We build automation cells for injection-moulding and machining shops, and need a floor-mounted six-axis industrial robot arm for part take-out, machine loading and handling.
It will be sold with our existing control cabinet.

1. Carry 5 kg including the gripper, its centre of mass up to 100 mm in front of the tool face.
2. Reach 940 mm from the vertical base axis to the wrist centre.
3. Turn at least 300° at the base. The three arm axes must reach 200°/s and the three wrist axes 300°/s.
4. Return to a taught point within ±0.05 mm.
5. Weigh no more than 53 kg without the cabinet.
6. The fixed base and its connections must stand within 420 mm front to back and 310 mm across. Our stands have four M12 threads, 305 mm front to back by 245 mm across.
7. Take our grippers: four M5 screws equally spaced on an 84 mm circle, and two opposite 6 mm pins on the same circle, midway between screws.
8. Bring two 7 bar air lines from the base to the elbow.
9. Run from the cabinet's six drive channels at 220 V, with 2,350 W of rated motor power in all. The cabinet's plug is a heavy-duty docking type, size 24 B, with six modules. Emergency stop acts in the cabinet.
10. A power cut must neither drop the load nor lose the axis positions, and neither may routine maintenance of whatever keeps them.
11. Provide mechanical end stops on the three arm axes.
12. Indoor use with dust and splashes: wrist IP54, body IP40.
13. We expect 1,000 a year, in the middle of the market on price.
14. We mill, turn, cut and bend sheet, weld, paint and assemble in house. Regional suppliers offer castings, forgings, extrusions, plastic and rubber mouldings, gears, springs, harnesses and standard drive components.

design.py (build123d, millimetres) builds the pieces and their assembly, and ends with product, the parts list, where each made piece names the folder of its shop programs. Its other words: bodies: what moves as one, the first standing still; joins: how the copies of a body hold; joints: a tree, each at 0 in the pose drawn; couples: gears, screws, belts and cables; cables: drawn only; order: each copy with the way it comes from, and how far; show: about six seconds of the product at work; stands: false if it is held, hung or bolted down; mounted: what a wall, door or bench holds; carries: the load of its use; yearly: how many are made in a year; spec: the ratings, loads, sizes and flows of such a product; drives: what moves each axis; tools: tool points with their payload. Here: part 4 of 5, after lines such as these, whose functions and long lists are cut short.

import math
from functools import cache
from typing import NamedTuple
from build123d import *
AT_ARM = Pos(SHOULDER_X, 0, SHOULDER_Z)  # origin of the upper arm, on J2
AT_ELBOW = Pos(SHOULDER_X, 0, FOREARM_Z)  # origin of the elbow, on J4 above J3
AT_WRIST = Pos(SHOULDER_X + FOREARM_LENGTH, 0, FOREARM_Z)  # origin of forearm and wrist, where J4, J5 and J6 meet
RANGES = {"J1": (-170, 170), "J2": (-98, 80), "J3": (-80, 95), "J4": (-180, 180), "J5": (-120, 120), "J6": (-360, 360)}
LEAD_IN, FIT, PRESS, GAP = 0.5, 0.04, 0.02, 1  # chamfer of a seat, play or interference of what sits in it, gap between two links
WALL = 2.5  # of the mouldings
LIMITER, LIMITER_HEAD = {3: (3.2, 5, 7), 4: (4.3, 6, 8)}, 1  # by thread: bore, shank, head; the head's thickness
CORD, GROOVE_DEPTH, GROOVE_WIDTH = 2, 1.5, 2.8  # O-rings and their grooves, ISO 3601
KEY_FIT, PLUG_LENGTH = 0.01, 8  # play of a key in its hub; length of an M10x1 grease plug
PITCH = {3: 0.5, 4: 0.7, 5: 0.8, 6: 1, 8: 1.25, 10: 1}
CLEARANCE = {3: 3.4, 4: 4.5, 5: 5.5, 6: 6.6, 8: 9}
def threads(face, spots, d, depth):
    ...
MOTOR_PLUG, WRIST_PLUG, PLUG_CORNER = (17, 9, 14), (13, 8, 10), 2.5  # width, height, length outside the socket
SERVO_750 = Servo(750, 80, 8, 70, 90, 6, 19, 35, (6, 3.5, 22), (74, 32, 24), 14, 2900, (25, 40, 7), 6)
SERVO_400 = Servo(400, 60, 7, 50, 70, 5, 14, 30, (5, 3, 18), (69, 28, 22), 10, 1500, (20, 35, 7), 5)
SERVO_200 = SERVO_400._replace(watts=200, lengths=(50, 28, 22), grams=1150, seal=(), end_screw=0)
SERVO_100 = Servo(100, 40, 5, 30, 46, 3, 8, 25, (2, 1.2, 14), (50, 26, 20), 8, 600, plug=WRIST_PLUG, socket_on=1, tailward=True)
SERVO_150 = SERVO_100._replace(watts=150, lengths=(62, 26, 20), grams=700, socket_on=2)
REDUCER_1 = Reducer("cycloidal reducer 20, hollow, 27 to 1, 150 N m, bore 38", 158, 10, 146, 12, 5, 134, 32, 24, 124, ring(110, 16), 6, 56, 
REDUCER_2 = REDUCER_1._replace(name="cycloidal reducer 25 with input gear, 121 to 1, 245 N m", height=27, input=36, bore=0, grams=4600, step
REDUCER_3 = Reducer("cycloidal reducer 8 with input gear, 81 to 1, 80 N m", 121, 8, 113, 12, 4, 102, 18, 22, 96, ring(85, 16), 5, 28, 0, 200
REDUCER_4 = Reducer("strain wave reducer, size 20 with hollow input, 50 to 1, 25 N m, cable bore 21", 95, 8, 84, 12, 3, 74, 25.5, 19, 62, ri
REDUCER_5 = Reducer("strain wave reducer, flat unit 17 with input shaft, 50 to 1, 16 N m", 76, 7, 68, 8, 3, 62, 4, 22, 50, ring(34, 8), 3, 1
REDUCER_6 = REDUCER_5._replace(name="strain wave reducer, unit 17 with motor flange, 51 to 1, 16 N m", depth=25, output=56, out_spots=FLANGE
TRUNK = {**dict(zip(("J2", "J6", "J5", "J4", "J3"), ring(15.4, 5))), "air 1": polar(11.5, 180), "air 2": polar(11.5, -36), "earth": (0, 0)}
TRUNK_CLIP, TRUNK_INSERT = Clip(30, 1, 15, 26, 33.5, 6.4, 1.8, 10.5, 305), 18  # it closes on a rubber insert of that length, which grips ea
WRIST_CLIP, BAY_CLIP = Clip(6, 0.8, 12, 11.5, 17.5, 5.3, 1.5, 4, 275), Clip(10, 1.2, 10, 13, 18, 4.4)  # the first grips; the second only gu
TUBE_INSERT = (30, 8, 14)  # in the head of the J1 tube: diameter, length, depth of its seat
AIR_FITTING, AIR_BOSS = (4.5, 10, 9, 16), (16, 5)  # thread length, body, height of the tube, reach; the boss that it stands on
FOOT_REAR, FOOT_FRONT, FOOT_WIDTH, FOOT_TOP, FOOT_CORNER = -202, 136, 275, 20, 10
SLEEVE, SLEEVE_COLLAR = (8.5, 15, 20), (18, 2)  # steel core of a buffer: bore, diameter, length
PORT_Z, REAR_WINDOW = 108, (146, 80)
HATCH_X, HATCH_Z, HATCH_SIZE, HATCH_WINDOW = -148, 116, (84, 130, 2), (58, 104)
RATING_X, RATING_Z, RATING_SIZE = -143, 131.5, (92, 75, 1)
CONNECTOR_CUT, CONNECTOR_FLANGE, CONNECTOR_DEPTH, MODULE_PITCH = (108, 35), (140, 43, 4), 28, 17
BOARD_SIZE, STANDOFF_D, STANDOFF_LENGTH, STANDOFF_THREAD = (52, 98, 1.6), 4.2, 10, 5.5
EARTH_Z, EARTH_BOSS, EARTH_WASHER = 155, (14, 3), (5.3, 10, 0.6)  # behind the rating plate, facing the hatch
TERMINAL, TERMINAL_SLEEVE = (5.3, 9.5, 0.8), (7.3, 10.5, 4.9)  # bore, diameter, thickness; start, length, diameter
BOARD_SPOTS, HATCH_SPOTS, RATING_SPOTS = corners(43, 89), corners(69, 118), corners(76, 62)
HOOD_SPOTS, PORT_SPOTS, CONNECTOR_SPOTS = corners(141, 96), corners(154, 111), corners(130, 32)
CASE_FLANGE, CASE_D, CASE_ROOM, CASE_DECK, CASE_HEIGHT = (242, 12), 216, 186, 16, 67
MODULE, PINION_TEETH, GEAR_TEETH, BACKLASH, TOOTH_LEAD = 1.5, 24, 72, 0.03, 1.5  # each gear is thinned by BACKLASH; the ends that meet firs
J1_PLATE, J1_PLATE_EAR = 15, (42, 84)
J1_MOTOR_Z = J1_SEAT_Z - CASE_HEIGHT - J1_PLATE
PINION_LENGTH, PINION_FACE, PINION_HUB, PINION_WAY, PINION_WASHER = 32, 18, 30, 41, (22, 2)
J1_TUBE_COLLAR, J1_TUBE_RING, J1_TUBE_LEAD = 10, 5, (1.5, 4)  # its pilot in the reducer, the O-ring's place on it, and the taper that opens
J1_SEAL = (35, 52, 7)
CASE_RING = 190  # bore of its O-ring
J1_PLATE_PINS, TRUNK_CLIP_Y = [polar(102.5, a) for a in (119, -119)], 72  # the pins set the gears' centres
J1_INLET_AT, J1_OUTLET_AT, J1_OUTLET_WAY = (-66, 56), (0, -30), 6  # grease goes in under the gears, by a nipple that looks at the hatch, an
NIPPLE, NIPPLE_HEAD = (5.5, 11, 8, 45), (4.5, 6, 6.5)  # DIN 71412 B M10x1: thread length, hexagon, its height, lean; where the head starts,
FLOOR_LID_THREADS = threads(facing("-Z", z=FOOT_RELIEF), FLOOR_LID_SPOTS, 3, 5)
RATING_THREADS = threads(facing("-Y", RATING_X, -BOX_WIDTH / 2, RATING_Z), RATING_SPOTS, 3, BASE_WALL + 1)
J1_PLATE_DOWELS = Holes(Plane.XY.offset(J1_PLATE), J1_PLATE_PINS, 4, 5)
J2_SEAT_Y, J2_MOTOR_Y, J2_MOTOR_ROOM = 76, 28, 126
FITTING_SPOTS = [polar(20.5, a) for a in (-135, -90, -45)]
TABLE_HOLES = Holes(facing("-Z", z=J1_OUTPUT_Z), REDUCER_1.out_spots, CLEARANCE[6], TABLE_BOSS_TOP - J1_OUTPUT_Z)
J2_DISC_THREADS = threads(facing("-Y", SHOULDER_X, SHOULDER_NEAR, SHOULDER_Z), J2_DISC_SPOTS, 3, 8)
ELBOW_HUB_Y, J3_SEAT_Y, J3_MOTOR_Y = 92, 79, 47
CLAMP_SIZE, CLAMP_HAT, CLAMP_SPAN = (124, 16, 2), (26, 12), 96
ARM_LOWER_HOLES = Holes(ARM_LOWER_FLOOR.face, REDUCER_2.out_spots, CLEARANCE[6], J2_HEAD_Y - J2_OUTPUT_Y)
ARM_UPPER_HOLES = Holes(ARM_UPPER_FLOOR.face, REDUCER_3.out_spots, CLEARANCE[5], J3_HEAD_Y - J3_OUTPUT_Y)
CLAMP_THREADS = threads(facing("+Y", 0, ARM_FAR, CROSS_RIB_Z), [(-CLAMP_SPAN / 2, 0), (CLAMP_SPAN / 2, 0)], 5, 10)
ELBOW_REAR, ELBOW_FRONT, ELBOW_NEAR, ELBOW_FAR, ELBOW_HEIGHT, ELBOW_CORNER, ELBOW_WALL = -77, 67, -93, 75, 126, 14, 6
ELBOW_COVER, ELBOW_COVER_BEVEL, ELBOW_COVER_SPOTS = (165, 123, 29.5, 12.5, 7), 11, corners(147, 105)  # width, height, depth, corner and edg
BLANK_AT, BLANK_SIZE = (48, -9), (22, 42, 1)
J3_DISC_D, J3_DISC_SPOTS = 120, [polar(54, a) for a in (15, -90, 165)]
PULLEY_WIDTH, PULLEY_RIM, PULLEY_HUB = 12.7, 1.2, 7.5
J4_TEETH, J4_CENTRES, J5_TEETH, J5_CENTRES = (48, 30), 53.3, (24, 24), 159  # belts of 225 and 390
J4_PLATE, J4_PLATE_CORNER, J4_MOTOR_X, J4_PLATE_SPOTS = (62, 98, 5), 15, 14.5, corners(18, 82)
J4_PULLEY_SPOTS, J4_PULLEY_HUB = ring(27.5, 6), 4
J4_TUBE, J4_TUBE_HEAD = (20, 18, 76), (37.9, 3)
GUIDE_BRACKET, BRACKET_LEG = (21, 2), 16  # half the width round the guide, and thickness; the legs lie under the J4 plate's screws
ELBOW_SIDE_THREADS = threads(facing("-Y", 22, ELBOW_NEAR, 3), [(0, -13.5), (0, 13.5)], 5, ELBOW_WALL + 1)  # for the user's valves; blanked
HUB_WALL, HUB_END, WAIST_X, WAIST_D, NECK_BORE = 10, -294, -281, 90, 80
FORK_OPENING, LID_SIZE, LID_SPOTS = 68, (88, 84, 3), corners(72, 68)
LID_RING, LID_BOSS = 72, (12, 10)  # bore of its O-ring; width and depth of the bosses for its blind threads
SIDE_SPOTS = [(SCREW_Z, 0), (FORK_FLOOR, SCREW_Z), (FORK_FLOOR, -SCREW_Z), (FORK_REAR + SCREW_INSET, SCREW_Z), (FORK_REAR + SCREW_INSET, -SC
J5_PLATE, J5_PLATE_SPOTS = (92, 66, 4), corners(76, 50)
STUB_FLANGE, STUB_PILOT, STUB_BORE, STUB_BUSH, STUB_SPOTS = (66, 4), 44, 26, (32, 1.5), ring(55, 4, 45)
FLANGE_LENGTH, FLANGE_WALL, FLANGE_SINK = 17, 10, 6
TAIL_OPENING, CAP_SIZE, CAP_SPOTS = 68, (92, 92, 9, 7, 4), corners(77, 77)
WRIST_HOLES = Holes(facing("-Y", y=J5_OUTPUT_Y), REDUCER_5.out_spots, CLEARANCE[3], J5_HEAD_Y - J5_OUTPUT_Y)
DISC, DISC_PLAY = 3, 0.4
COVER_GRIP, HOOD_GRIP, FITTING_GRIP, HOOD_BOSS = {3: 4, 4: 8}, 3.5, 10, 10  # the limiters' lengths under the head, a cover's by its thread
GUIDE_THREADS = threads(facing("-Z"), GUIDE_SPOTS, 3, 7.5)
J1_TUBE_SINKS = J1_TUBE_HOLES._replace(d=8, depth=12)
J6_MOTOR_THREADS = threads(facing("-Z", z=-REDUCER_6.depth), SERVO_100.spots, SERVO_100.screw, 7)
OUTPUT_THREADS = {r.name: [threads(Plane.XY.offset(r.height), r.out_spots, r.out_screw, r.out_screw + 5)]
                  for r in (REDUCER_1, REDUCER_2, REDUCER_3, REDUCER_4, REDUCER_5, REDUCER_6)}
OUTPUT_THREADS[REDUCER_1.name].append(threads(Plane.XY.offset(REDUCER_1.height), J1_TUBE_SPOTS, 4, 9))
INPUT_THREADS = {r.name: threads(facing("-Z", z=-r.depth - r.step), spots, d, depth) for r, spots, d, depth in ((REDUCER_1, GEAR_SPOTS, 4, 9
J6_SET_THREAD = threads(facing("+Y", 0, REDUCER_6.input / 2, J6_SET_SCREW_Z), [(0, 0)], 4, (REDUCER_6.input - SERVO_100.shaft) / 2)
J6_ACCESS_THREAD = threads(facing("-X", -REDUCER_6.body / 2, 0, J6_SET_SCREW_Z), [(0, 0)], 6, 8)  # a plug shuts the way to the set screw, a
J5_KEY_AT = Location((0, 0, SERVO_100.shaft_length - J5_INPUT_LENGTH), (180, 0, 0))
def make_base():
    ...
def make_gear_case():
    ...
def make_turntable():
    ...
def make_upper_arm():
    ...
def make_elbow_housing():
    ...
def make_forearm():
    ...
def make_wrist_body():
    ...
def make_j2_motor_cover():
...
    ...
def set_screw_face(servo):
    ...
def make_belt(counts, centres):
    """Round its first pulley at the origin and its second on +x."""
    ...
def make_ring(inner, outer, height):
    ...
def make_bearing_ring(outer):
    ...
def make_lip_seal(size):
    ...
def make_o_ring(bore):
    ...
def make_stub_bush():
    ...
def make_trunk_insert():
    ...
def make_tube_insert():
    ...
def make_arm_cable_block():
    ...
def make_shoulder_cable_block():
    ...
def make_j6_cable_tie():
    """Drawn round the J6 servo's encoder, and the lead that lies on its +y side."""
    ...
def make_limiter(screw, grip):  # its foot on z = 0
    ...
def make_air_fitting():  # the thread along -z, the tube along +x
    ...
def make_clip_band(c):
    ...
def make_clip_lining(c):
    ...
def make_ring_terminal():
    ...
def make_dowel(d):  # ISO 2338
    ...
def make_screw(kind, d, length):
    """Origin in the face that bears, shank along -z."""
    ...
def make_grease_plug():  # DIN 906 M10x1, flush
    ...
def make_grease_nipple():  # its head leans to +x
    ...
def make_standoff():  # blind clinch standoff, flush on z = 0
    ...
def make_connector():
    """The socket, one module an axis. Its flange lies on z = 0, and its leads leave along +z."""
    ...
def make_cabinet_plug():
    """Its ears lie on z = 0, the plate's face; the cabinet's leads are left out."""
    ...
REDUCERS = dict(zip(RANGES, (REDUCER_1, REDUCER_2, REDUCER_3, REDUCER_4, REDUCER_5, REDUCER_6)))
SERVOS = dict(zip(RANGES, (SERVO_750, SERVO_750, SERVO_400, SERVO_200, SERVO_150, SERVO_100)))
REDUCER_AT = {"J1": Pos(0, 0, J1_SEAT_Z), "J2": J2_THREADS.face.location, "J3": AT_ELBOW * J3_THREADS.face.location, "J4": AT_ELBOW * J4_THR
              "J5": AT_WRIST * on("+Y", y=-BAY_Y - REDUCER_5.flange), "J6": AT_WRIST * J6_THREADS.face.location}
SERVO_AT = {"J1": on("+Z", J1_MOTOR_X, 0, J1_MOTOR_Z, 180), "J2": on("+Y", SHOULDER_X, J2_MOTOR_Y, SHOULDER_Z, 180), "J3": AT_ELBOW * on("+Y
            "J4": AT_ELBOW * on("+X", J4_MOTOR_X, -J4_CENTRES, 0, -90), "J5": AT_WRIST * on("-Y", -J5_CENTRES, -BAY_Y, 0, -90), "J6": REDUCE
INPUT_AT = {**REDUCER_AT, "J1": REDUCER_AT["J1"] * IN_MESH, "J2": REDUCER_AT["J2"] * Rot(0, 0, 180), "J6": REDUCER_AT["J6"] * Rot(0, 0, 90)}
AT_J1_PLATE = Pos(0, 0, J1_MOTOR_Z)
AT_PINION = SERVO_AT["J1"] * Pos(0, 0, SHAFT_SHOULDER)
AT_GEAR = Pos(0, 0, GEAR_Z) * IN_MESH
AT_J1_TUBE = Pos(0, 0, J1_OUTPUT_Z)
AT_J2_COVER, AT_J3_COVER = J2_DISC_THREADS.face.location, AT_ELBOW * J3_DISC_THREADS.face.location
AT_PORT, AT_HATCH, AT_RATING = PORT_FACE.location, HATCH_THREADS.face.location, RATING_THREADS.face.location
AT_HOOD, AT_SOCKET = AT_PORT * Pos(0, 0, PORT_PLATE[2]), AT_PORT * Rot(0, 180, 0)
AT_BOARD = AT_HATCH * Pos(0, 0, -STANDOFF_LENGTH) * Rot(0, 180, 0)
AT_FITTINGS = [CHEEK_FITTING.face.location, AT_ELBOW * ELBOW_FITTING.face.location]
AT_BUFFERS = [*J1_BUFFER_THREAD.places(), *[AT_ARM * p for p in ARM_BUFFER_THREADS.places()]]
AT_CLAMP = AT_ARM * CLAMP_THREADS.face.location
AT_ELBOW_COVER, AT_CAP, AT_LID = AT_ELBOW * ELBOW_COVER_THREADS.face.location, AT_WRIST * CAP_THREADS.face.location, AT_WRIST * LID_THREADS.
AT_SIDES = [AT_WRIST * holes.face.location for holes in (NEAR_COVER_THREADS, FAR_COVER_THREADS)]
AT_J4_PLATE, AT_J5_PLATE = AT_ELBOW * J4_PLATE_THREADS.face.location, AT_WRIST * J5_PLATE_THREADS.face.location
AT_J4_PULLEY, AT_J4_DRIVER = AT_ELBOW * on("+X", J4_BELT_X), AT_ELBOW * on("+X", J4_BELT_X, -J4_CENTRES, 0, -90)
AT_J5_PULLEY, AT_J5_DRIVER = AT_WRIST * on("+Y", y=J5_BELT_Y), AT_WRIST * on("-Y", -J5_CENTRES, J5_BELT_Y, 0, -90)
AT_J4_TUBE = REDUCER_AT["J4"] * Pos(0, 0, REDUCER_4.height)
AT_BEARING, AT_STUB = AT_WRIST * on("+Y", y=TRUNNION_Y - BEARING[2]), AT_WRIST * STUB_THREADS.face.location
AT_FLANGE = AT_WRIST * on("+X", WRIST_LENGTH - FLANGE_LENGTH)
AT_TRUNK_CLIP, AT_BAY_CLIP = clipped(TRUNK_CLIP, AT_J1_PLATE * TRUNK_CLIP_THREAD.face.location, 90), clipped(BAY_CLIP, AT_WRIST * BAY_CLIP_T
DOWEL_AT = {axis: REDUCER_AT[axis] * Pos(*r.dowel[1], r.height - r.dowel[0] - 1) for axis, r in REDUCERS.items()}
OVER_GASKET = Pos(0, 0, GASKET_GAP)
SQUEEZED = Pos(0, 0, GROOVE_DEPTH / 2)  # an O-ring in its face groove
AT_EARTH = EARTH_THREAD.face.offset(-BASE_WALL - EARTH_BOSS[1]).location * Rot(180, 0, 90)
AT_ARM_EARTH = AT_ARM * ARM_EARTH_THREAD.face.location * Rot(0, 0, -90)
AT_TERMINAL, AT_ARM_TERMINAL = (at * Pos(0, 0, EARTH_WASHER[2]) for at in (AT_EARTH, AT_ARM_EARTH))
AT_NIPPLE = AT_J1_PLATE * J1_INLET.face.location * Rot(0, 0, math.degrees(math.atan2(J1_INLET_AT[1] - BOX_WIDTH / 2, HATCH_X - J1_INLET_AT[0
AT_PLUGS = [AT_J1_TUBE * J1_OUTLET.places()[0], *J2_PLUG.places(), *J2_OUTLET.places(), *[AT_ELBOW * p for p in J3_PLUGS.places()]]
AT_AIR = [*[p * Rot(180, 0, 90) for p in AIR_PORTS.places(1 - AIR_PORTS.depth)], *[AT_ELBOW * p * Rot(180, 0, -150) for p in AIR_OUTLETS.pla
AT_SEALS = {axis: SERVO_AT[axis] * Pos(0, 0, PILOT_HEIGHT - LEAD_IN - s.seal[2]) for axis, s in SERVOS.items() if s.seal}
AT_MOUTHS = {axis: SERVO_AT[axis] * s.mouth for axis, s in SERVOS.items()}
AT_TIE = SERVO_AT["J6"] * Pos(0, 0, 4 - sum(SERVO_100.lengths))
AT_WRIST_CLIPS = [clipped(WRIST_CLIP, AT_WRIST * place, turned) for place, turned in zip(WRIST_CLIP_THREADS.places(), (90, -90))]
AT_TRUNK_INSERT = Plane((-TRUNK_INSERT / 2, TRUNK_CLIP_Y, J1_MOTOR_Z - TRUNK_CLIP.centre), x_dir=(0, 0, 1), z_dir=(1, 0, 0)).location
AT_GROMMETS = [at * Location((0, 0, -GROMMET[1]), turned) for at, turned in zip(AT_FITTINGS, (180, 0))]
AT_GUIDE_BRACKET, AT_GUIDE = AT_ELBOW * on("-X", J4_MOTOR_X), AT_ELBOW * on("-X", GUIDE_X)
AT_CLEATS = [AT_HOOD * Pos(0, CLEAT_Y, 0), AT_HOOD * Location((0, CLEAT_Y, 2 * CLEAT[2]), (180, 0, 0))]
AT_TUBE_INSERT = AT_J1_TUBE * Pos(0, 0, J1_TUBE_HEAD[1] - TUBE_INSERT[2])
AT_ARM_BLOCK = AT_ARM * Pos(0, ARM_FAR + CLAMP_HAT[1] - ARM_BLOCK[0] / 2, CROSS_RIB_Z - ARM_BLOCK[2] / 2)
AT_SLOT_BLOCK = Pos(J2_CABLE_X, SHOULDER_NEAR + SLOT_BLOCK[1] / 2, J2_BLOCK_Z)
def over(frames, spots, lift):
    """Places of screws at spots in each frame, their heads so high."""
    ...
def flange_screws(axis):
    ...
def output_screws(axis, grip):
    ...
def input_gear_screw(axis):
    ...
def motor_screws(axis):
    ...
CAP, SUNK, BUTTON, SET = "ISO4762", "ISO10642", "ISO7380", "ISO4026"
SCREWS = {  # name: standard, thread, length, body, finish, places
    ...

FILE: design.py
    "Rating plate screw": (BUTTON, 3, 6, "base", "blackened steel", RATING_THREADS.places(RATING_SIZE[2])),
    "Board screw": (CAP, 3, 6, "base", "zinc steel", over(AT_BOARD, BOARD_SPOTS, BOARD_SIZE[2])),
    "J1 buffer screw": (CAP, 8, 35, "base", "zinc steel", over(AT_BUFFERS[0], [(0, 0)], SLEEVE[2])),
    "J1 output screw": (CAP, 6, 25, "turntable", "zinc steel", output_screws("J1", TABLE_HOLES.depth)),
    "J1 tube screw": (CAP, 4, 16, "turntable", "blackened steel", [AT_J1_TUBE * p for p in J1_TUBE_SINKS.places(-J1_TUBE_SINKS.depth)]),
    "J2 flange screw": (CAP, 5, 20, "turntable", "blackened steel", flange_screws("J2")),
    "J2 motor screw": (CAP, 6, 16, "turntable", "blackened steel", motor_screws("J2")),
    "J2 gear screw": (CAP, 6, 16, "J2 rotor", "blackened steel", input_gear_screw("J2")),
    "J2 disc screw": (SUNK, 3, 12, "turntable", "blackened steel", J2_DISC_THREADS.places(WALL + DISC)),
    "Cheek fitting screw": (CAP, 4, 25, "turntable", "zinc steel", over(AT_FITTINGS[0], FITTING_SPOTS, FITTING_GRIP + LIMITER_HEAD)),
    "J2 output screw": (CAP, 6, 22, "upper arm", "zinc steel", output_screws("J2", ARM_LOWER_HOLES.depth)),
    "J3 output screw": (CAP, 5, 25, "upper arm", "zinc steel", output_screws("J3", ARM_UPPER_HOLES.depth)),
    "Arm buffer screw": (CAP, 8, 35, "upper arm", "blackened steel", over(AT_BUFFERS[1:], [(0, 0)], SLEEVE[2])),
    "Arm earth screw": (BUTTON, 5, 8, "upper arm", "zinc steel", over(AT_ARM_TERMINAL, [(0, 0)], TERMINAL[2])),
    "Clamp screw": (CAP, 5, 10, "upper arm", "zinc steel", over(AT_CLAMP, CLAMP_THREADS.spots, CLAMP_SIZE[2])),
    "J3 flange screw": (CAP, 4, 16, "elbow", "blackened steel", flange_screws("J3")),
    "J3 motor screw": (CAP, 5, 14, "elbow", "blackened steel", motor_screws("J3")),
    "J3 gear screw": (CAP, 5, 16, "J3 rotor", "blackened steel", input_gear_screw("J3")),
    "J3 disc screw": (SUNK, 3, 10, "elbow", "blackened steel", over(AT_J3_COVER, J3_DISC_SPOTS, WALL + DISC)),
    "J4 flange screw": (CAP, 3, 14, "elbow", "blackened steel", flange_screws("J4")),
    "J4 motor screw": (CAP, 5, 12, "elbow", "blackened steel", motor_screws("J4")),
    "J4 plate screw": (CAP, 5, 14, "elbow", "blackened steel", over(AT_J4_PLATE, J4_PLATE_SPOTS, J4_PLATE[2] + GUIDE_BRACKET[1])),
    "Guide screw": (CAP, 3, 8, "elbow", "blackened steel", [AT_GUIDE * p for p in GUIDE_THREADS.places(GUIDE_BRACKET[1])]),
    "J4 pulley screw": (CAP, 3, 20, "J4 input", "blackened steel", over(AT_J4_PULLEY * Rot(180, 0, 0), J4_PULLEY_SPOTS, PULLEY_WIDTH / 2)),
    "J4 set screw": (SET, 4, 4, "J4 rotor", "blackened steel", [AT_J4_DRIVER * set_screw_face(SERVO_200).offset(-0.5).location]),
    "Elbow fitting screw": (CAP, 4, 16, "elbow", "blackened steel", over(AT_FITTINGS[1], FITTING_SPOTS, FITTING_GRIP + LIMITER_HEAD)),
    "Valve pad screw": (SET, 5, 5, "elbow", "blackened steel", [AT_ELBOW * p for p in ELBOW_SIDE_THREADS.places(-0.5)]),
    "Elbow cover screw": (CAP, 4, 16, "elbow", "zinc steel", over(AT_ELBOW_COVER, ELBOW_COVER_SPOTS, COVER_GRIP[4] + LIMITER_HEAD)),
    "J4 output screw": (CAP, 4, 16, "forearm", "blackened steel", output_screws("J4", HUB_WALL)),
    "Lid screw": (SUNK, 3, 8, "forearm", "blackened steel", over(AT_LID, LID_SPOTS, LID_SIZE[2])),
    "J5 flange screw": (CAP, 3, 14, "forearm", "blackened steel", over(REDUCER_AT["J5"] * Rot(180, 0, 0), REDUCER_5.spots, 0)),
    "J5 motor screw": (CAP, 3, 8, "forearm", "blackened steel", motor_screws("J5")),

    "J5 plate screw": (CAP, 4, 10, "forearm", "blackened steel", over(AT_J5_PLATE, J5_PLATE_SPOTS, J5_PLATE[2])),
    "J5 motor set screw": (SET, 4, 4, "J5 rotor", "blackened steel", [AT_J5_DRIVER * set_screw_face(SERVO_100).offset(-0.5).location]),
    "J5 input set screw": (SET, 4, 4, "J5 input", "blackened steel", [AT_J5_PULLEY * set_screw_face(SERVO_100).offset(-0.5).location]),
    "Bay clip screw": (CAP, 4, 8, "forearm", "zinc steel", over(AT_BAY_CLIP, [(BAY_CLIP.reach, 0)], BAY_CLIP.legs)),
    "Wrist clip screw": (CAP, 5, 8, "forearm", "zinc steel", over(AT_WRIST_CLIPS, [(WRIST_CLIP.reach, 0)], WRIST_CLIP.legs)),
    "Stub screw": (CAP, 4, 10, "forearm", "blackened steel", over(AT_STUB, STUB_SPOTS, STUB_FLANGE[1])),
    "Forearm cover screw": (CAP, 4, 16, "forearm", "zinc steel", over(AT_SIDES, SIDE_SPOTS, COVER_GRIP[4] + LIMITER_HEAD)),
    "J5 output screw": (CAP, 3, 14, "wrist", "blackened steel", output_screws("J5", WRIST_HOLES.depth)),
    "J6 flange screw": (CAP, 3, 14, "wrist", "blackened steel", flange_screws("J6")),
    "J6 motor screw": (CAP, 3, 10, "wrist", "blackened steel", motor_screws("J6")),
    "J6 set screw": (SET, 4, 4, "J6 rotor", "blackened steel", [INPUT_AT["J6"] * J6_SET_THREAD.face.location]),
    "J6 plug screw": (SET, 6, 6, "wrist", "blackened steel", [REDUCER_AT["J6"] * p for p in J6_ACCESS_THREAD.places(-2)]),  # driven home to the end of its thread
    "Cap screw": (CAP, 3, 10, "wrist", "blackened steel", over(AT_CAP, CAP_SPOTS, COVER_GRIP[3] + LIMITER_HEAD)),
    "Tool flange screw": (CAP, 3, 10, "flange", "blackened steel", output_screws("J6", FLANGE_WALL - FLANGE_SINK)),
}
LIMITERS = {  # name: thread, length under the head, and for each plastic piece its place and the spots
    "Cover limiter": (4, COVER_GRIP[4], {"Elbow cover-1": (AT_ELBOW_COVER, ELBOW_COVER_SPOTS), **{f"Forearm cover-{k + 1}": (at, SIDE_SPOTS) for k, at in enumerate(AT_SIDES)}}),
    "Cap limiter": (3, COVER_GRIP[3], {"Wrist cap-1": (AT_CAP, CAP_SPOTS)}),
    "Hood limiter": (4, HOOD_GRIP, {"Connector hood-1": (AT_HOOD, HOOD_SPOTS)}),
    "Fitting limiter": (4, FITTING_GRIP, {f"Cable fitting-{k + 1}": (at, FITTING_SPOTS) for k, at in enumerate(AT_FITTINGS)}),
}


def limiters(name):
    screw, grip, hosts = LIMITERS[name]
    return copies(make_limiter(screw, grip), [place for at, spots in hosts.values() for place in over(at, spots, 0)])


def screws(name):
    kind, d, length, _, _, places = SCREWS[name]
    screw = make_screw(kind, d, length)
    return [place * screw for place in places]


def copies(piece, places):
    return [place * piece for place in places]


if __name__ == "__main__":
    assembly = Compound(children=[
        Location() * make_base(),  # Base-1
        REDUCER_AT["J1"] * make_gear_case(),  # Gear case-1
        AT_J1_PLATE * make_j1_motor_plate(),  # J1 motor plate-1
        AT_PINION * make_pinion(),  # Pinion-1
        AT_GEAR * make_centre_gear(),  # Centre gear-1
        AT_PORT * make_connector_plate(),  # Connector plate-1
        AT_HOOD * make_connector_hood(),  # Connector hood-1
        AT_SOCKET * make_connector(),  # Connector-1
        AT_HOOD * make_cabinet_plug(),  # Cabinet plug-1
        *copies(make_cable_cleat(), AT_CLEATS),  # Cable cleat
        AT_HOOD * make_hood_insert(),  # Hood insert-1
        AT_HATCH * make_battery_hatch(),  # Battery hatch-1
        AT_BOARD * make_battery_board(),  # Battery board-1
        AT_RATING * make_rating_plate(),  # Rating plate-1
        Location() * make_turntable(),  # Turntable-1
        AT_J1_TUBE * make_j1_cable_tube(),  # J1 cable tube-1
        AT_J2_COVER * make_j2_motor_cover(),  # J2 motor cover-1
        AT_J2_COVER * Pos(0, 0, WALL) * make_j2_motor_disc(),  # J2 motor disc-1
        AT_ARM * make_upper_arm(),  # Upper arm-1
        AT_CLAMP * make_conduit_clamp(),  # Conduit clamp-1
        AT_ELBOW * make_elbow_housing(),  # Elbow housing-1
        AT_J3_COVER * make_j3_motor_cover(),  # J3 motor cover-1
        AT_J3_COVER * Pos(0, 0, WALL) * make_j3_motor_disc(),  # J3 motor disc-1
        AT_J4_PLATE * make_j4_motor_plate(),  # J4 motor plate-1
        AT_GUIDE_BRACKET * make_guide_bracket(),  # Guide bracket-1
        AT_GUIDE * make_j4_cable_guide(),  # J4 cable guide-1
        AT_ELBOW_COVER * make_elbow_gasket(),  # Elbow gasket-1
        AT_ELBOW_COVER * OVER_GASKET * make_elbow_cover(),  # Elbow cover-1
        AT_ELBOW * Pos(*BLANK_AT, ELBOW_HEIGHT / 2 - 2) * make_port_blank(),  # Port blank-1
        AT_WRIST * make_forearm(),  # Forearm-1
        AT_J4_TUBE * make_j4_cable_tube(),  # J4 cable tube-1
        AT_LID * make_fork_lid(),  # Fork lid-1
        AT_J5_PLATE * make_j5_motor_plate(),  # J5 motor plate-1
        AT_STUB * make_stub_axle(),  # Stub axle-1
        AT_STUB * Pos(0, 0, STUB_FLANGE[1]) * make_stub_bush(),  # Cable bush-1
        AT_WRIST * make_wrist_body(),  # Wrist body-1
        AT_CAP * make_wrist_gasket(),  # Wrist gasket-1
        AT_CAP * OVER_GASKET * make_wrist_cap(),  # Wrist cap-1
        AT_FLANGE * make_tool_flange(),  # Tool flange-1
        AT_J1_PLATE * Pos(0, 0, J1_PLATE - J1_SEAL[2] - LEAD_IN) * make_lip_seal(J1_SEAL),  # Lip seal-1
        *copies(make_forearm_gasket(), AT_SIDES),  # Forearm gasket
        *copies(make_forearm_cover(), [at * OVER_GASKET for at in AT_SIDES]),  # Forearm cover
        *copies(make_buffer(), AT_BUFFERS),  # Buffer
        *copies(make_buffer_sleeve(), AT_BUFFERS),  # Buffer sleeve
        *copies(make_cable_fitting(), AT_FITTINGS),  # Cable fitting
        *copies(make_standoff(), over(AT_HATCH * Pos(0, 0, HATCH_SIZE[2]) * Rot(0, 180, 0), BOARD_SPOTS, 0)),  # Standoff
        *copies(make_grease_plug(), AT_PLUGS),  # Grease plug
        AT_NIPPLE * make_grease_nipple(),  # Grease nipple-1
        *copies(make_air_fitting(), AT_AIR),  # Air fitting
        FLOOR_LID_THREADS.face.location * make_floor_lid(),  # Floor lid-1
        *copies(make_ring(*EARTH_WASHER), [AT_EARTH, AT_ARM_EARTH]),  # Earth washer
        *copies(make_ring_terminal(), [AT_TERMINAL, AT_ARM_TERMINAL]),  # Earth terminal
        AT_TUBE_INSERT * make_tube_insert(),  # Tube insert-1
        AT_TRUNK_INSERT * make_trunk_insert(),  # Trunk insert-1
        AT_TIE * make_j6_cable_tie(),  # J6 cable tie-1
        *copies(make_motor_plug(MOTOR_PLUG), [AT_MOUTHS[axis] for axis in ("J1", "J2", "J3", "J4")]),  # Motor plug
        *copies(make_motor_plug(WRIST_PLUG), [AT_MOUTHS["J5"], AT_MOUTHS["J6"]]),  # Wrist plug
        *limiters("Cover limiter"),  # Cover limiter
        *limiters("Cap limiter"),  # Cap limiter
        *limiters("Hood limiter"),  # Hood limiter
        *limiters("Fitting limiter"),  # Fitting limiter
        AT_ARM_BLOCK * make_arm_cable_block(),  # Arm cable block-1
        AT_SLOT_BLOCK * make_shoulder_cable_block(),  # Shoulder cable block-1
        *copies(make_servo_stator(SERVO_750), [SERVO_AT["J1"], SERVO_AT["J2"]]),  # Servo 750 W stator
        *copies(make_servo_rotor(SERVO_750), [SERVO_AT["J1"], SERVO_AT["J2"]]),  # Servo 750 W rotor
        *copies(make_servo_brake(SERVO_750), [SERVO_AT["J1"], SERVO_AT["J2"]]),  # Servo 750 W brake
        *copies(make_servo_encoder(SERVO_750), [SERVO_AT["J1"], SERVO_AT["J2"]]),  # Servo 750 W encoder
        *copies(make_lip_seal(SERVO_750.seal), [AT_SEALS["J1"], AT_SEALS["J2"]]),  # Servo 750 W seal
        *copies(make_servo_stator(SERVO_400), [SERVO_AT["J3"]]),  # Servo 400 W stator
        *copies(make_servo_rotor(SERVO_400), [SERVO_AT["J3"]]),  # Servo 400 W rotor
        *copies(make_servo_brake(SERVO_400), [SERVO_AT["J3"]]),  # Servo 400 W brake
        *copies(make_servo_encoder(SERVO_400), [SERVO_AT["J3"]]),  # Servo 400 W encoder
        *copies(make_lip_seal(SERVO_400.seal), [AT_SEALS["J3"]]),  # Servo 400 W seal
        *copies(make_servo_stator(SERVO_200), [SERVO_AT["J4"]]),  # Servo 200 W stator
        *copies(make_servo_rotor(SERVO_200), [SERVO_AT["J4"]]),  # Servo 200 W rotor
        *copies(make_servo_brake(SERVO_200), [SERVO_AT["J4"]]),  # Servo 200 W brake
        *copies(make_servo_encoder(SERVO_200), [SERVO_AT["J4"]]),  # Servo 200 W encoder
        *copies(make_servo_stator(SERVO_150), [SERVO_AT["J5"]]),  # Servo 150 W stator
        *copies(make_servo_rotor(SERVO_150), [SERVO_AT["J5"]]),  # Servo 150 W rotor
        *copies(make_servo_brake(SERVO_150), [SERVO_AT["J5"]]),  # Servo 150 W brake
        *copies(make_servo_encoder(SERVO_150), [SERVO_AT["J5"]]),  # Servo 150 W encoder
        *copies(make_servo_stator(SERVO_100), [SERVO_AT["J6"]]),  # Servo 100 W stator
        *copies(make_servo_rotor(SERVO_100), [SERVO_AT["J6"]]),  # Servo 100 W rotor
        *copies(make_servo_brake(SERVO_100), [SERVO_AT["J6"]]),  # Servo 100 W brake
        *copies(make_servo_encoder(SERVO_100), [SERVO_AT["J6"]]),  # Servo 100 W encoder
        REDUCER_AT["J1"] * make_reducer_case(REDUCER_1),  # J1 reducer case-1
        REDUCER_AT["J1"] * make_reducer_output(REDUCER_1),  # J1 reducer output-1
        INPUT_AT["J1"] * make_reducer_input(REDUCER_1),  # J1 reducer input-1
        REDUCER_AT["J2"] * make_reducer_case(REDUCER_2),  # J2 reducer case-1
        REDUCER_AT["J2"] * make_reducer_output(REDUCER_2),  # J2 reducer output-1
        INPUT_AT["J2"] * make_input_gear(REDUCER_2, SERVO_750, J2_SEAT_Y - J2_MOTOR_Y),  # J2 reducer input-1
        REDUCER_AT["J3"] * make_reducer_case(REDUCER_3),  # J3 reducer case-1
        REDUCER_AT["J3"] * make_reducer_output(REDUCER_3),  # J3 reducer output-1
        INPUT_AT["J3"] * make_input_gear(REDUCER_3, SERVO_400, J3_SEAT_Y - J3_MOTOR_Y),  # J3 reducer input-1
        REDUCER_AT["J4"] * make_reducer_case(REDUCER_4),  # J4 reducer case-1
        REDUCER_AT["J4"] * make_reducer_output(REDUCER_4),  # J4 reducer output-1
        INPUT_AT["J4"] * make_reducer_input(REDUCER_4),  # J4 reducer input-1
        REDUCER_AT["J5"] * make_reducer_case(REDUCER_5),  # J5 reducer case-1
        REDUCER_AT["J5"] * make_reducer_output(REDUCER_5),  # J5 reducer output-1
        INPUT_AT["J5"] * make_reducer_input(REDUCER_5),  # J5 reducer input-1
        REDUCER_AT["J6"] * make_reducer_case(REDUCER_6),  # J6 reducer case-1
        REDUCER_AT["J6"] * make_reducer_output(REDUCER_6),  # J6 reducer output-1
        INPUT_AT["J6"] * make_reducer_input(REDUCER_6, SERVO_100, REDUCER_6.depth),  # J6 reducer input-1
        *copies(make_key(SERVO_750), [SERVO_AT["J1"], SERVO_AT["J2"]]),  # Key 6
        *copies(make_key(SERVO_400), [SERVO_AT["J3"], SERVO_AT["J4"]]),  # Key 5
        *copies(make_key(SERVO_100), [SERVO_AT["J5"], INPUT_AT["J5"] * J5_KEY_AT, SERVO_AT["J6"]]),  # Key 2
        AT_PINION * Pos(0, 0, PINION_LENGTH) * make_ring(CLEARANCE[6], *PINION_WASHER),  # Pinion washer-1
        AT_J4_PULLEY * make_pulley(J4_TEETH[0]),  # J4 pulley-1
        AT_J4_DRIVER * make_pulley(J4_TEETH[1], SERVO_200),  # J4 motor pulley-1
        *copies(make_pulley(J5_TEETH[0], SERVO_100), [AT_J5_DRIVER, AT_J5_PULLEY]),  # J5 pulley
        AT_J4_PULLEY * Rot(0, 0, 180) * make_belt(J4_TEETH, J4_CENTRES),  # J4 belt-1
        AT_J5_PULLEY * make_belt(J5_TEETH, J5_CENTRES),  # J5 belt-1
        AT_BEARING * make_bearing_ring(outer=True),  # Bearing outer ring-1
        AT_BEARING * make_bearing_ring(outer=False),  # Bearing inner ring-1
        REDUCER_AT["J1"] * Pos(0, 0, -CASE_HEIGHT) * SQUEEZED * make_o_ring(CASE_RING),  # Case O-ring-1
        *copies(make_o_ring(REDUCER_2.body + 1), [REDUCER_AT["J1"] * SQUEEZED, REDUCER_AT["J2"] * SQUEEZED]),  # Reducer O-ring
        REDUCER_AT["J3"] * SQUEEZED * make_o_ring(REDUCER_3.body + 1),  # J3 reducer O-ring-1
        *copies(make_o_ring(SERVO_750.pilot + 2), [SERVO_AT[axis] * Rot(180, 0, 0) * SQUEEZED for axis in ("J1", "J2")]),  # Motor O-ring
        AT_LID * SQUEEZED * make_o_ring(LID_RING),  # Lid O-ring-1
        *copies(make_o_ring(REDUCER_1.bore - 2 * GROOVE_DEPTH - 0.5), [AT_J1_TUBE * Pos(0, 0, -J1_TUBE_RING), AT_J4_TUBE * Pos(0, 0, J4_TUBE_HEAD[1] - GROOVE_DEPTH) * SQUEEZED]),  # Tube O-ring
        AT_J1_TUBE * Pos(*J1_OUTLET_AT, -GROOVE_DEPTH / 2) * make_o_ring(J1_OUTLET_WAY + 1),  # Outlet O-ring-1
        SERVO_AT["J3"] * Rot(180, 0, 0) * SQUEEZED * make_o_ring(SERVO_400.pilot + 2),  # J3 motor O-ring-1
        AT_TRUNK_CLIP * make_clip_band(TRUNK_CLIP),  # Trunk clamp-1
        AT_TRUNK_CLIP * make_clip_lining(TRUNK_CLIP),  # Trunk clamp lining-1
        AT_BAY_CLIP * make_clip_band(BAY_CLIP),  # Bay clamp-1
        *copies(make_clip_band(WRIST_CLIP), AT_WRIST_CLIPS),  # Wrist clamp
        *copies(make_clip_lining(WRIST_CLIP), AT_WRIST_CLIPS),  # Wrist clamp lining
        *copies(make_harness_grommet(), AT_GROMMETS),  # Harness grommet
        *copies(make_dowel(5), [DOWEL_AT["J1"], DOWEL_AT["J2"]]),  # Dowel 5
        *copies(make_dowel(4), [DOWEL_AT["J3"], *[AT_J1_PLATE * p for p in J1_PLATE_DOWELS.places(-J1_PLATE_DOWELS.depth)]]),  # Dowel 4
        *copies(make_dowel(3), [DOWEL_AT["J4"], DOWEL_AT["J5"], DOWEL_AT["J6"]]),  # Dowel 3
        *screws("Case screw"),  # Case screw
        *screws("J1 plate screw"),  # J1 plate screw
        *screws("J1 motor screw"),  # J1 motor screw
        *screws("J1 flange screw"),  # J1 flange screw
        *screws("Gear screw"),  # Gear screw
        *screws("Pinion screw"),  # Pinion screw
        *screws("Trunk clip screw"),  # Trunk clip screw
        *screws("Earth screw"),  # Earth screw
        *screws("Floor lid screw"),  # Floor lid screw
        *screws("Air port screw"),  # Air port screw
        *screws("Connector plate screw"),  # Connector plate screw
        *screws("Connector screw"),  # Connector screw
        *screws("Plug screw"),  # Plug screw
        *screws("Cleat screw"),  # Cleat screw
        *screws("Hood screw"),  # Hood screw
        *screws("Hatch screw"),  # Hatch screw
        *screws("Rating plate screw"),  # Rating plate screw
        *screws("Board screw"),  # Board screw
        *screws("J1 buffer screw"),  # J1 buffer screw
        *screws("J1 output screw"),  # J1 output screw
        *screws("J1 tube screw"),  # J1 tube screw
        *screws("J2 flange screw"),  # J2 flange screw
        *screws("J2 motor screw"),  # J2 motor screw
        *screws("J2 gear screw"),  # J2 gear screw
        *screws("J2 disc screw"),  # J2 disc screw
        *screws("Cheek fitting screw"),  # Cheek fitting screw
        *screws("J2 output screw"),  # J2 output screw
        *screws("J3 output screw"),  # J3 output screw
        *screws("Arm buffer screw"),  # Arm buffer screw
        *screws("Arm earth screw"),  # Arm earth screw
        *screws("Clamp screw"),  # Clamp screw
        *screws("J3 flange screw"),  # J3 flange screw
        *screws("J3 motor screw"),  # J3 motor screw
        *screws("J3 gear screw"),  # J3 gear screw
        *screws("J3 disc screw"),  # J3 disc screw
        *screws("J4 flange screw"),  # J4 flange screw
        *screws("J4 motor screw"),  # J4 motor screw
        *screws("J4 plate screw"),  # J4 plate screw
        *screws("Guide screw"),  # Guide screw
        *screws("J4 pulley screw"),  # J4 pulley screw
        *screws("J4 set screw"),  # J4 set screw
        *screws("Elbow fitting screw"),  # Elbow fitting screw
        *screws("Valve pad screw"),  # Valve pad screw
        *screws("Elbow cover screw"),  # Elbow cover screw
        *screws("J4 output screw"),  # J4 output screw
        *screws("Lid screw"),  # Lid screw
        *screws("J5 flange screw"),  # J5 flange screw
        *screws("J5 motor screw"),  # J5 motor screw
        *screws("J5 plate screw"),  # J5 plate screw
        *screws("J5 motor set screw"),  # J5 motor set screw
        *screws("J5 input set screw"),  # J5 input set screw
        *screws("Bay clip screw"),  # Bay clip screw
        *screws("Wrist clip screw"),  # Wrist clip screw
        *screws("Stub screw"),  # Stub screw
        *screws("Forearm cover screw"),  # Forearm cover screw
        *screws("J5 output screw"),  # J5 output screw
        *screws("J6 flange screw"),  # J6 flange screw
        *screws("J6 motor screw"),  # J6 motor screw
        *screws("J6 set screw"),  # J6 set screw
        *screws("J6 plug screw"),  # J6 plug screw
        *screws("Cap screw"),  # Cap screw
        *screws("Tool flange screw"),  # Tool flange screw
    ])


# ================================================================ the product
def xyz(place, x=0, y=0, z=0):
    return [round(v, 3) for v in (place * Pos(x, y, z)).position]


def way(place, z=1):
    return [round(v, 3) for v in Plane(place).z_dir * z]


def listed(*tables):
    """Tapped holes as the shop lists them."""
    return [{"male": False, "d": t.d, "pitch": PITCH[t.d], "from": xyz(p), "to": xyz(p, z=-t.depth)} for t in tables for p in t.places()]


def made(name, material, finish, **more):
    return {name: {"folder": name.lower().replace(" ", "_"), "material": material, "finish": finish, **more}}


def bought(name, what, material, finish, grams, **more):
    return {name: {"bought": what, "material": material, "finish": finish, "grams": round(grams, 1), **more}}


def servo_pieces(s):
    what = f"AC servo motor {s.watts} W 220 V, {s.frame} frame, 3000 rpm rated, 6000 rpm max, with shaft oil seal, 24 V brake and 17-bit absolute encoder"
    end = {"threads": listed(end_thread(s))} if s.end_screw else {}
    return {**bought(f"Servo {s.watts} W stator", what, "electrical steel", "dark grey paint", 0.52 * s.grams),
            **bought(f"Servo {s.watts} W rotor", what, "steel", "bright steel", 0.22 * s.grams, **end),
            **bought(f"Servo {s.watts} W brake", what, "steel", "grey steel", 0.21 * s.grams),
            **bought(f"Servo {s.watts} W encoder", what, "PBT-GF30", "black plastic", 0.05 * s.grams),
            **(bought(f"Servo {s.watts} W seal", what, "rubber NBR", "black rubber", s.seal[1] / 5) if s.seal else {})}


def reducer_pieces(axis, r):
    case = {"threads": listed(J6_MOTOR_THREADS, J6_ACCESS_THREAD)} if r is REDUCER_6 else {}
    shaft = {"threads": listed(INPUT_THREADS[r.name] if r.bore else J6_SET_THREAD)} if r.bore or r is REDUCER_6 else {}
    share, inner = 0.45 if "cycloidal" in r.name else 0.3, 0.07 if r in (REDUCER_2, REDUCER_3) else 0.1  # of the mass, in the output and the input
    return {**bought(f"{axis} reducer case", r.name, "alloy steel", "grey steel", (1 - share - inner) * r.grams, **case),
            **bought(f"{axis} reducer output", r.name, "bearing steel", "bright steel", share * r.grams, threads=listed(*OUTPUT_THREADS[r.name])),
            **bought(f"{axis} reducer input", r.name, "alloy steel", "bright steel", inner * r.grams, **shaft)}


def clip_pieces(name, what, band, lining):
    return {**bought(name, what, "zinc steel", "zinc steel", band), **bought(f"{name} lining", what, "rubber", "black rubber", lining, flexible=True)}


def male_thread(d, length):
    return [{"male": True, "d": d, "pitch": PITCH[d], "from": [0, 0, 0], "to": [0, 0, -length]}]


def hub_thread(servo):
    return listed(threads(set_screw_face(servo), [(0, 0)], 4, 4.5))


RED, BLACK, BLACK_PLASTIC, ANODISED = "#f0141e paint", "#262626 paint", "#222222 plastic", "#222222 anodised"
# Every casting is solution treated, quenched and aged to T6 before it is machined. The covers and the hood are of a V-0 grade
CASTING, BAR, SHEET = "aluminium A356", "aluminium 6061-T6", "aluminium 5052-H32"
PIECES = {
    **made("Base", CASTING, BLACK), **made("Gear case", CASTING, "aluminium"), **made("Turntable", CASTING, RED), **made("Upper arm", CASTING, RED),
    **made("Elbow housing", CASTING, RED), **made("Forearm", CASTING, RED), **made("Wrist body", CASTING, RED), **made("Tool flange", BAR, RED),
    **made("J1 motor plate", BAR, "aluminium"), **made("Pinion", "case-hardening steel 16MnCr5", "bright steel"), **made("Centre gear", "case-hardening steel 16MnCr5", "bright steel"),
    **made("J1 cable tube", BAR, ANODISED), **made("J4 cable tube", BAR, ANODISED), **made("Stub axle", "steel C45", "blackened steel"),
    **made("Buffer sleeve", "alloy steel 42CrMo4", "blackened steel"), **made("Floor lid", SHEET, BLACK),
    **made("Connector plate", SHEET, BLACK), **made("Battery hatch", SHEET, BLACK), **made("Rating plate", SHEET, RED), **made("Port blank", SHEET, BLACK),
    **made("Fork lid", SHEET, RED), **made("J2 motor disc", SHEET, BLACK), **made("J3 motor disc", SHEET, BLACK), **made("Conduit clamp", "steel DC01", BLACK),
    **made("J4 motor plate", "mild steel S235", "zinc steel"), **made("J5 motor plate", "mild steel S235", "zinc steel"), **made("Guide bracket", "mild steel S235", "zinc steel"),
    **made("J4 cable guide", "acetal (POM)", BLACK_PLASTIC), **made("Cable cleat", BAR, "aluminium"), **made("Harness grommet", "rubber NBR", "black rubber"),
    **made("Hood insert", "rubber NBR", "black rubber"),
    **made("J2 motor cover", "ABS", BLACK_PLASTIC), **made("J3 motor cover", "ABS", BLACK_PLASTIC), **made("Elbow cover", "ABS", BLACK_PLASTIC),
    **made("Forearm cover", "ABS", BLACK_PLASTIC), **made("Wrist cap", "ABS", BLACK_PLASTIC), **made("Connector hood", "ABS", BLACK_PLASTIC),
    **made("Cable fitting", "acetal (POM)", BLACK_PLASTIC), **made("Buffer", "TPU", "#9a520c plastic"),
    **made("Elbow gasket", "foam", "black rubber"), **made("Forearm gasket", "foam", "black rubber"), **made("Wrist gasket", "foam", "black rubber"),
    **made("Battery board", "FR4", "green"),
    **{name: piece for s in (SERVO_750, SERVO_400, SERVO_200, SERVO_150, SERVO_100) for name, piece in servo_pieces(s).items()},
    **{name: piece for axis, r in REDUCERS.items() for name, piece in reducer_pieces(axis, r).items()},
    **bought("Key 6", "parallel key DIN 6885 A 6x6x22", "steel C45", "bright steel", 6), **bought("Key 5", "parallel key DIN 6885 A 5x5x18", "steel C45", "bright steel", 3.3),
    **bought("Key 2", "parallel key DIN 6885 A 2x2x14", "steel C45", "bright steel", 0.4), **bought("Pinion washer", "extra large washer ISO 7094, 6.6 x 22 x 2", "steel", "zinc steel", 5.4),
    **bought("J4 pulley", "timing pulley HTD 3M, 48 teeth, 9 mm belt, flange mount, bore 21", "aluminium 6061", "aluminium", 50),
    **bought("J4 motor pulley", "timing pulley HTD 3M, 30 teeth, 9 mm belt, bore 14, keyway", "aluminium 6061", "aluminium", 21, threads=hub_thread(SERVO_200)),
    **bought("J5 pulley", "timing pulley HTD 3M, 24 teeth, 9 mm belt, bore 8, keyway", "aluminium 6061", "aluminium", 14, threads=hub_thread(SERVO_100)),
    **bought("J4 belt", "timing belt round-tooth 3 mm, 9 wide, endless, 225 long, 75 teeth", "rubber", "black rubber", 4.4, flexible=True),
    **bought("J5 belt", "timing belt round-tooth 3 mm, 9 wide, endless, 390 long, 130 teeth", "rubber", "black rubber", 7.6, flexible=True),
    **bought("Bearing outer ring", "ball bearing 61808-2RS, 40 x 52 x 7", "bearing steel", "bright steel", 17),
    **bought("Bearing inner ring", "ball bearing 61808-2RS, 40 x 52 x 7", "bearing steel", "bright steel", 17),
    **bought("Lip seal", "rotary shaft seal 35 x 52 x 7, type A, nbr", "rubber NBR", "black rubber", 12),
    "Case O-ring": {"bought": "ORING 190x2"}, "Reducer O-ring": {"bought": "ORING 135x2"}, "J3 reducer O-ring": {"bought": "ORING 103x2"},
    "Motor O-ring": {"bought": "ORING 72x2"}, "J3 motor O-ring": {"bought": "ORING 52x2"}, "Lid O-ring": {"bought": "ORING 72x2"}, "Tube O-ring": {"bought": "ORING 34.5x2"},
    "Outlet O-ring": {"bought": "ORING 7x2"},

    **bought("Grease plug", "taper screw plug DIN906 M10x1, steel, hexagon socket 5", "steel", "zinc steel", 4, threads=male_thread(10, PLUG_LENGTH)),
    **bought("Grease nipple", "grease nipple M10x1, DIN 71412 B, 45 degrees", "steel", "zinc steel", 10, threads=male_thread(10, NIPPLE[0])),
    **bought("Air fitting", "push-in pneumatic fitting M6, 4 mm tube, swivel elbow, 10 bar", "brass", "nickel", 7, threads=male_thread(6, AIR_FITTING[0])),
    **bought("Tube insert", "split rubber cable insert, 30 round, 8 long, five cables and three small leads", "rubber", "black rubber", 4.9),
    **bought("Trunk insert", "split rubber cable insert, 30 round, 18 long, five cables and three small leads", "rubber", "black rubber", 11),
    **bought("Arm cable block", "split rubber cable insert 22 x 28.5 x 16, four cables and three small leads", "rubber", "black rubber", 8.5),
    **bought("Shoulder cable block", "split rubber cable insert 18 x 14 x 10, one cable of 8", "rubber", "black rubber", 2.4),
    **bought("J6 cable tie", "nylon cable tie, 3.6 wide, drawn round a 40 frame servo", "PA6", "black plastic", 0.9),
    **bought("Motor plug", "keyed latching crimp plug, 2 x 6 contacts, 2.5 pitch, 250 V 5 A, 15 A peak", "PA6", "black plastic", 4),
    **bought("Wrist plug", "keyed latching crimp plug, 2 x 6 contacts, 2 pitch, 250 V 3 A", "PA6", "black plastic", 2),
    **{name: piece for kind, (screw, grip, _) in LIMITERS.items() for name, piece in
       bought(kind, f"headed knurled compression limiter for M{screw}, {LIMITER[screw][1]} x {grip}", "brass", "nickel", (grip + 2) * screw / 35).items()},
    **bought("Cable bush", "slit nylon snap bush for a 26 mm hole, bore 23", "PA6", "black plastic", 3),
    **clip_pieces("Trunk clamp", "cushioned steel cable clip for a bundle of 30, long legs, M6", 18, 4.1),
    **clip_pieces("Wrist clamp", "P-clip 6 mm, band 12 wide, rubber-lined steel, M5", 4.4, 0.7), **bought("Bay clamp", "nylon cable guide clip, bore 10, for M4", "PA6", "black plastic", 1),
    **bought("Earth terminal", "insulated ring terminal M5, blue, 1.5 to 2.5 mm2", "copper", "tin", 1),
    **bought("Earth washer", "serrated lock washer DIN 6798 A 5.3", "spring steel", "zinc steel", 0.2),
    **{f"Dowel {d}": {"bought": f"ISO2338 {d}x{2 * d + 2}"} for d in (3, 4, 5)},
    **bought("Standoff", "blind clinch standoff M3x12", "steel", "blackened steel", 1, threads=listed(threads(Plane.XY.offset(HATCH_SIZE[2] + STANDOFF_LENGTH), [(0, 0)], 3, STANDOFF_THREAD))),
    **bought("Connector", "heavy-duty docking socket size 24 B, six keyed modules, 400 V 16 A", "aluminium A380", "grey paint", 220),
    **bought("Cabinet plug", "heavy-duty docking plug size 24 B, six keyed modules, 400 V 16 A, screw-locked", "PC", "grey plastic", 120),
    **{name: {"bought": f"{kind} M{d}x{length}", "finish": finish} for name, (kind, d, length, _, finish, _) in SCREWS.items()},
}


def one(*names):
    return [name if name[-1].isdigit() and "-" in name[-3:] else f"{name}-1" for name in names]


def all_of(name):
    return [f"{name}-{k + 1}" for k in range(len(SCREWS[name][5]))]


def limiters_in(host):
    """The copies that are pressed into a plastic piece."""
    name, hosts = next((name, hosts) for name, (_, _, hosts) in LIMITERS.items() if host in hosts)
    owners = [each for each, (_, spots) in hosts.items() for _ in spots]
    return [f"{name}-{k + 1}" for k, owner in enumerate(owners) if owner == host]


def motor(axis, *parts):
    """Copies of an axis's servo."""
    s = SERVOS[axis]
    return [f"Servo {s.watts} W {part}-{2 if axis == 'J2' else 1}" for part in parts or ("stator", "rotor", "brake", "encoder", "seal") if part != "seal" or s.seal]


def motor_case(axis):
    return motor(axis, "stator", "brake", "encoder", "seal")


def reducer(axis):
    return one(*(f"{axis} reducer {part}" for part in ("case", "output", "input")))


WRIST_CLAMPS = [[f"Wrist clamp-{k}", f"Wrist clamp lining-{k}"] for k in (1, 2)]
BODIES = {
    "base": [],
    "turntable": [*one("Turntable", "J1 reducer output", "J1 cable tube", "J2 reducer case", "J2 motor cover", "J2 motor disc", "Cable fitting-1", *(f"Grease plug-{k}" for k in (1, 2, 3)),
                       "Harness grommet-1", "Shoulder cable block", "Tube insert", "Tube O-ring", "Outlet O-ring", "Reducer O-ring-2", "Motor O-ring-2"), *motor_case("J2")],
    "upper arm": one("Upper arm", "J2 reducer output", "J3 reducer output", "Conduit clamp", "Arm cable block", "Earth washer-2", "Earth terminal-2",
                     *(f"{name}-{k}" for name in ("Buffer", "Buffer sleeve") for k in (2, 3, 4))),
    "elbow": [*one("Elbow housing", "J3 reducer case", "J4 reducer case", "J3 motor cover", "J3 motor disc", "J4 motor plate", "J4 belt", "Elbow gasket", "Elbow cover", "Port blank",
                   "Guide bracket", "J4 cable guide", "Cable fitting-2", "Harness grommet-2", "Grease plug-4", "Grease plug-5", "Air fitting-3", "Air fitting-4", "J3 reducer O-ring", "J3 motor O-ring"), *motor_case("J3"), *motor_case("J4")],
    "forearm": [*one("Forearm", "J4 reducer output", "J4 cable tube", "Tube O-ring-2", "Fork lid", "Lid O-ring", "J5 reducer case", "J5 motor plate", "J5 belt", "Stub axle", "Cable bush", "Bearing inner ring", "Bay clamp",
                     *WRIST_CLAMPS[0], *WRIST_CLAMPS[1], "Forearm gasket-1", "Forearm gasket-2", "Forearm cover-1", "Forearm cover-2"), *motor_case("J5")],
    "wrist": [*one("Wrist body", "J5 reducer output", "Bearing outer ring", "J6 reducer case", "Wrist gasket", "Wrist cap", "J6 cable tie"), *motor_case("J6")],
    "flange": one("Tool flange", "J6 reducer output"),
    "J1 input": one("J1 reducer input", "Centre gear"), "J1 rotor": [*motor("J1", "rotor"), *one("Pinion", "Pinion washer", "Key 6-1")],
    "J2 rotor": [*motor("J2", "rotor"), *one("J2 reducer input", "Key 6-2")], "J3 rotor": [*motor("J3", "rotor"), *one("J3 reducer input", "Key 5-1")],
    "J4 input": one("J4 reducer input", "J4 pulley"), "J4 rotor": [*motor("J4", "rotor"), *one("J4 motor pulley", "Key 5-2")],
    "J5 input": one("J5 reducer input", "J5 pulley-2", "Key 2-2"), "J5 rotor": [*motor("J5", "rotor"), *one("J5 pulley-1", "Key 2-1")],
    "J6 rotor": [*motor("J6", "rotor"), *one("J6 reducer input", "Key 2-3")],
}
LINKS = ["base", "turntable", "upper arm", "elbow", "forearm", "wrist", "flange"]
DOWELS = {"J1": "Dowel 5-1", "J2": "Dowel 5-2", "J3": "Dowel 4-1", "J4": "Dowel 3-1", "J5": "Dowel 3-2", "J6": "Dowel 3-3"}
for dowel_axis, dowel in DOWELS.items():
    next(copies for copies in BODIES.values() if f"{dowel_axis} reducer output-1" in copies).append(dowel)
for screw_name, row in SCREWS.items():
    BODIES[row[3]] += all_of(screw_name) * (row[3] != "base")
PLUGS = dict(zip(RANGES, (*(f"Motor plug-{k}" for k in (1, 2, 3, 4)), "Wrist plug-1", "Wrist plug-2")))
SOCKETS = {axis: motor(axis, "brake" if s.socket_on == 1 else "encoder")[0] for axis, s in SERVOS.items()}
FITTED = [*[[PLUGS[axis], SOCKETS[axis], "snap"] for axis in RANGES], *[[limiter, host, "press"] for _, _, hosts in LIMITERS.values() for host in hosts for limiter in limiters_in(host)]]
for body in BODIES.values():
    body += [piece for piece, host, _ in FITTED if host in body]

AXES = {"J1": [0, 0, 1], "J2": [0, -1, 0], "J3": [0, -1, 0], "J4": [1, 0, 0], "J5": [0, -1, 0], "J6": [1, 0, 0]}  # J2, J3 and J5 lift the tool when they rise
CARRIER = dict(zip(RANGES, ("base", "turntable", "elbow", "elbow", "forearm", "wrist")))  # the link that holds each motor
RATIOS = {"J1": 27, "J2": 121, "J3": -81, "J4": -50, "J5": -50, "J6": 51}  # of the reducers alone
# N m rated and peak, degrees a second. J2: 2.39 N m x 121 x 0.8, against 168 N m with 5 kg centred 100 before the flange. J5: 0.48 N m x 50 x 0.7, against 12.8 N m with that load
RATINGS = {"J1": (150, 300, 237), "J2": (230, 400, 267), "J3": (80, 150, 370), "J4": (25, 35, 337), "J5": (16, 34, 600), "J6": (11, 15, 588)}
INPUTS = {axis: f"{axis} input" if f"{axis} input" in BODIES else f"{axis} rotor" for axis in RANGES}


def hinge(name, base, moves, place, axis, **more):
    return {"name": name, "type": "hinge", "on": base, "moves": moves, "at": xyz(place), "axis": AXES[axis], **more}


JOINTS = [hinge(axis, LINKS[k], LINKS[k + 1], REDUCER_AT[axis], axis, range=list(RANGES[axis])) for k, axis in enumerate(RANGES)]
JOINTS += [hinge(f"{axis} input", CARRIER[axis], f"{axis} input", REDUCER_AT[axis], axis) for axis in ("J1", "J4", "J5")]
JOINTS += [hinge(f"{axis} rotor", CARRIER[axis], f"{axis} rotor", SERVO_AT[axis], axis) for axis in RANGES]
COUPLES = [{"follows": INPUTS[axis], "drive": axis, "ratio": RATIOS[axis], "between": one(f"{axis} reducer input", f"{axis} reducer output"), "unit": True} for axis in RANGES]
COUPLES += [{"follows": "J1 rotor", "drive": "J1 input", "ratio": -GEAR_TEETH / PINION_TEETH, "between": one("Pinion", "Centre gear")},
            {"follows": "J4 rotor", "drive": "J4 input", "between": one("J4 motor pulley", "J4 pulley"), "belt": "J4 belt-1"},
            {"follows": "J5 rotor", "drive": "J5 input", "between": ["J5 pulley-1", "J5 pulley-2"], "belt": "J5 belt-1"}]

# Supply, all from the cabinet through the connector, where the stop button and gate contacts cut the drives and the brake rail in two channels:
#   motor power   220 V three-phase from one drive channel an axis; peak 14 A at J1 and J2, 8 A at J3, 5 A at J4, 3 A at J5 and J6
#   brakes        24 V from the cabinet's supply, one relay output an axis; 0.5 A at J1 and J2, 0.3 A at the others
#   encoders      5 V, 0.1 A each, from the axis's drive channel, with a serial pair back to it
#   backup        3.6 V, 0.2 mA, from the battery board to the encoder lines at the connector
#   earth         2.5 mm2 from the connector to a screw of the base's own, and another lead to one on the upper arm; the links that carry a servo by its earth core and flange
#   air           two 4 mm polyurethane tubes for the gripper, 7 bar, from the base's rear to the elbow's top
# Mains fuses and each motor's overload trip are in the cabinet; each cell has its fuse on the board. The motors shed their heat into the castings.
# One hybrid robot cable an axis runs from the connector to the servo's plug: four ETFE power cores, a brake pair and three encoder pairs in a screen of their own.
# For J1 to J4 the power cores are 0.75 mm2; the cores bundle to 5.1, and screens and PUR jacket make it 8. For J5 and J6 they are 0.34 mm2, and the cable is 6.5.
# Both bear 360 degrees of twist a metre. Between their grips they twist, each way: J1 170 degrees in 0.92 m, J4 180 in 0.72 m, J5 120 in 0.51 m; 250 a metre at most


def station(body, place, at, heading, across=(0, 0, 1), spot=(0, 0)):
    """A point of a lead that lies at a spot in its bundle; the spot's u points across."""
    ahead = Vector(heading).normalized()
    v = ahead.cross(Vector(across)).normalized() if any(spot) else Vector()
    return [body, xyz(place, *(Vector(at) + v.cross(ahead) * spot[0] + v * spot[1])), [round(k, 3) for k in ahead]]


X, Y, Z, BACK, NEAR, LOW = [1, 0, 0], [0, 1, 0], [0, 0, 1], [-1, 0, 0], [0, -1, 0], [0, 0, -1]
FRAMES = {"base": Location(), "turntable": Location(), "upper arm": AT_ARM, "elbow": AT_ELBOW, "forearm": AT_WRIST, "wrist": AT_WRIST}


def run(body, *stations, spot=(0, 0), spread=1):
    """Points of a lead on one link. A station is (place, heading), and for a bundle the way across it."""
    return [station(body, FRAMES[body], *each, spot=[spread * k for k in spot]) for each in stations]


def socket(y, z=0):
    """A lead's start, behind the connector."""
    return run("base", ((FOOT_REAR + CONNECTOR_DEPTH, y, PORT_Z + z), X))


def plug(axis):
    """A cable's end, at the back of its plug."""
    return [station(CARRIER[axis], AT_MOUTHS[axis], (0, 0, SERVOS[axis].plug[2]), way(AT_MOUTHS[axis], -1))]


def terminal(body, place, heading):
    return [station(body, place, (sum(TERMINAL_SLEEVE[:2]), 0, 2), heading)]


def air_fitting(body, k, side):
    """A tube's start (1) or end (-1)."""
    return [station(body, AT_AIR[k], (AIR_FITTING[3], 0, AIR_FITTING[2]), Plane(AT_AIR[k]).x_dir * side)]


def through_j1(lead):
    """From the clip under the motor plate the trunk lies in a free coil of a turn and a half, and rises through the tube to the insert."""
    clip, grip = AT_TRUNK_INSERT.position.Z, AT_TUBE_INSERT.position.Z
    return [*run("base", ((-100, 66, 106), (1, 0.3, 0.4)), *(((side * TRUNK_INSERT / 2, TRUNK_CLIP_Y, clip), X) for side in (-1, 1)), spot=TRUNK[lead]),
            *run("base", ((88, 0, 130), (0, -1, -0.5)), ((0, -90, 66), (-1, 0, -0.35)), ((-88, 0, 34), Y), ((0, 84, 32), X), ((62, 34, 42), (0, -1, 0.25)),
                 ((26, -6, 76), (-1, 0, 1.2)), ((0, 0, 150), Z, X), spot=TRUNK[lead]),
            *run("turntable", *(((0, 0, z), Z, X) for z in (J1_MOTOR_Z, grip + TUBE_INSERT[1])), spot=TRUNK[lead])]
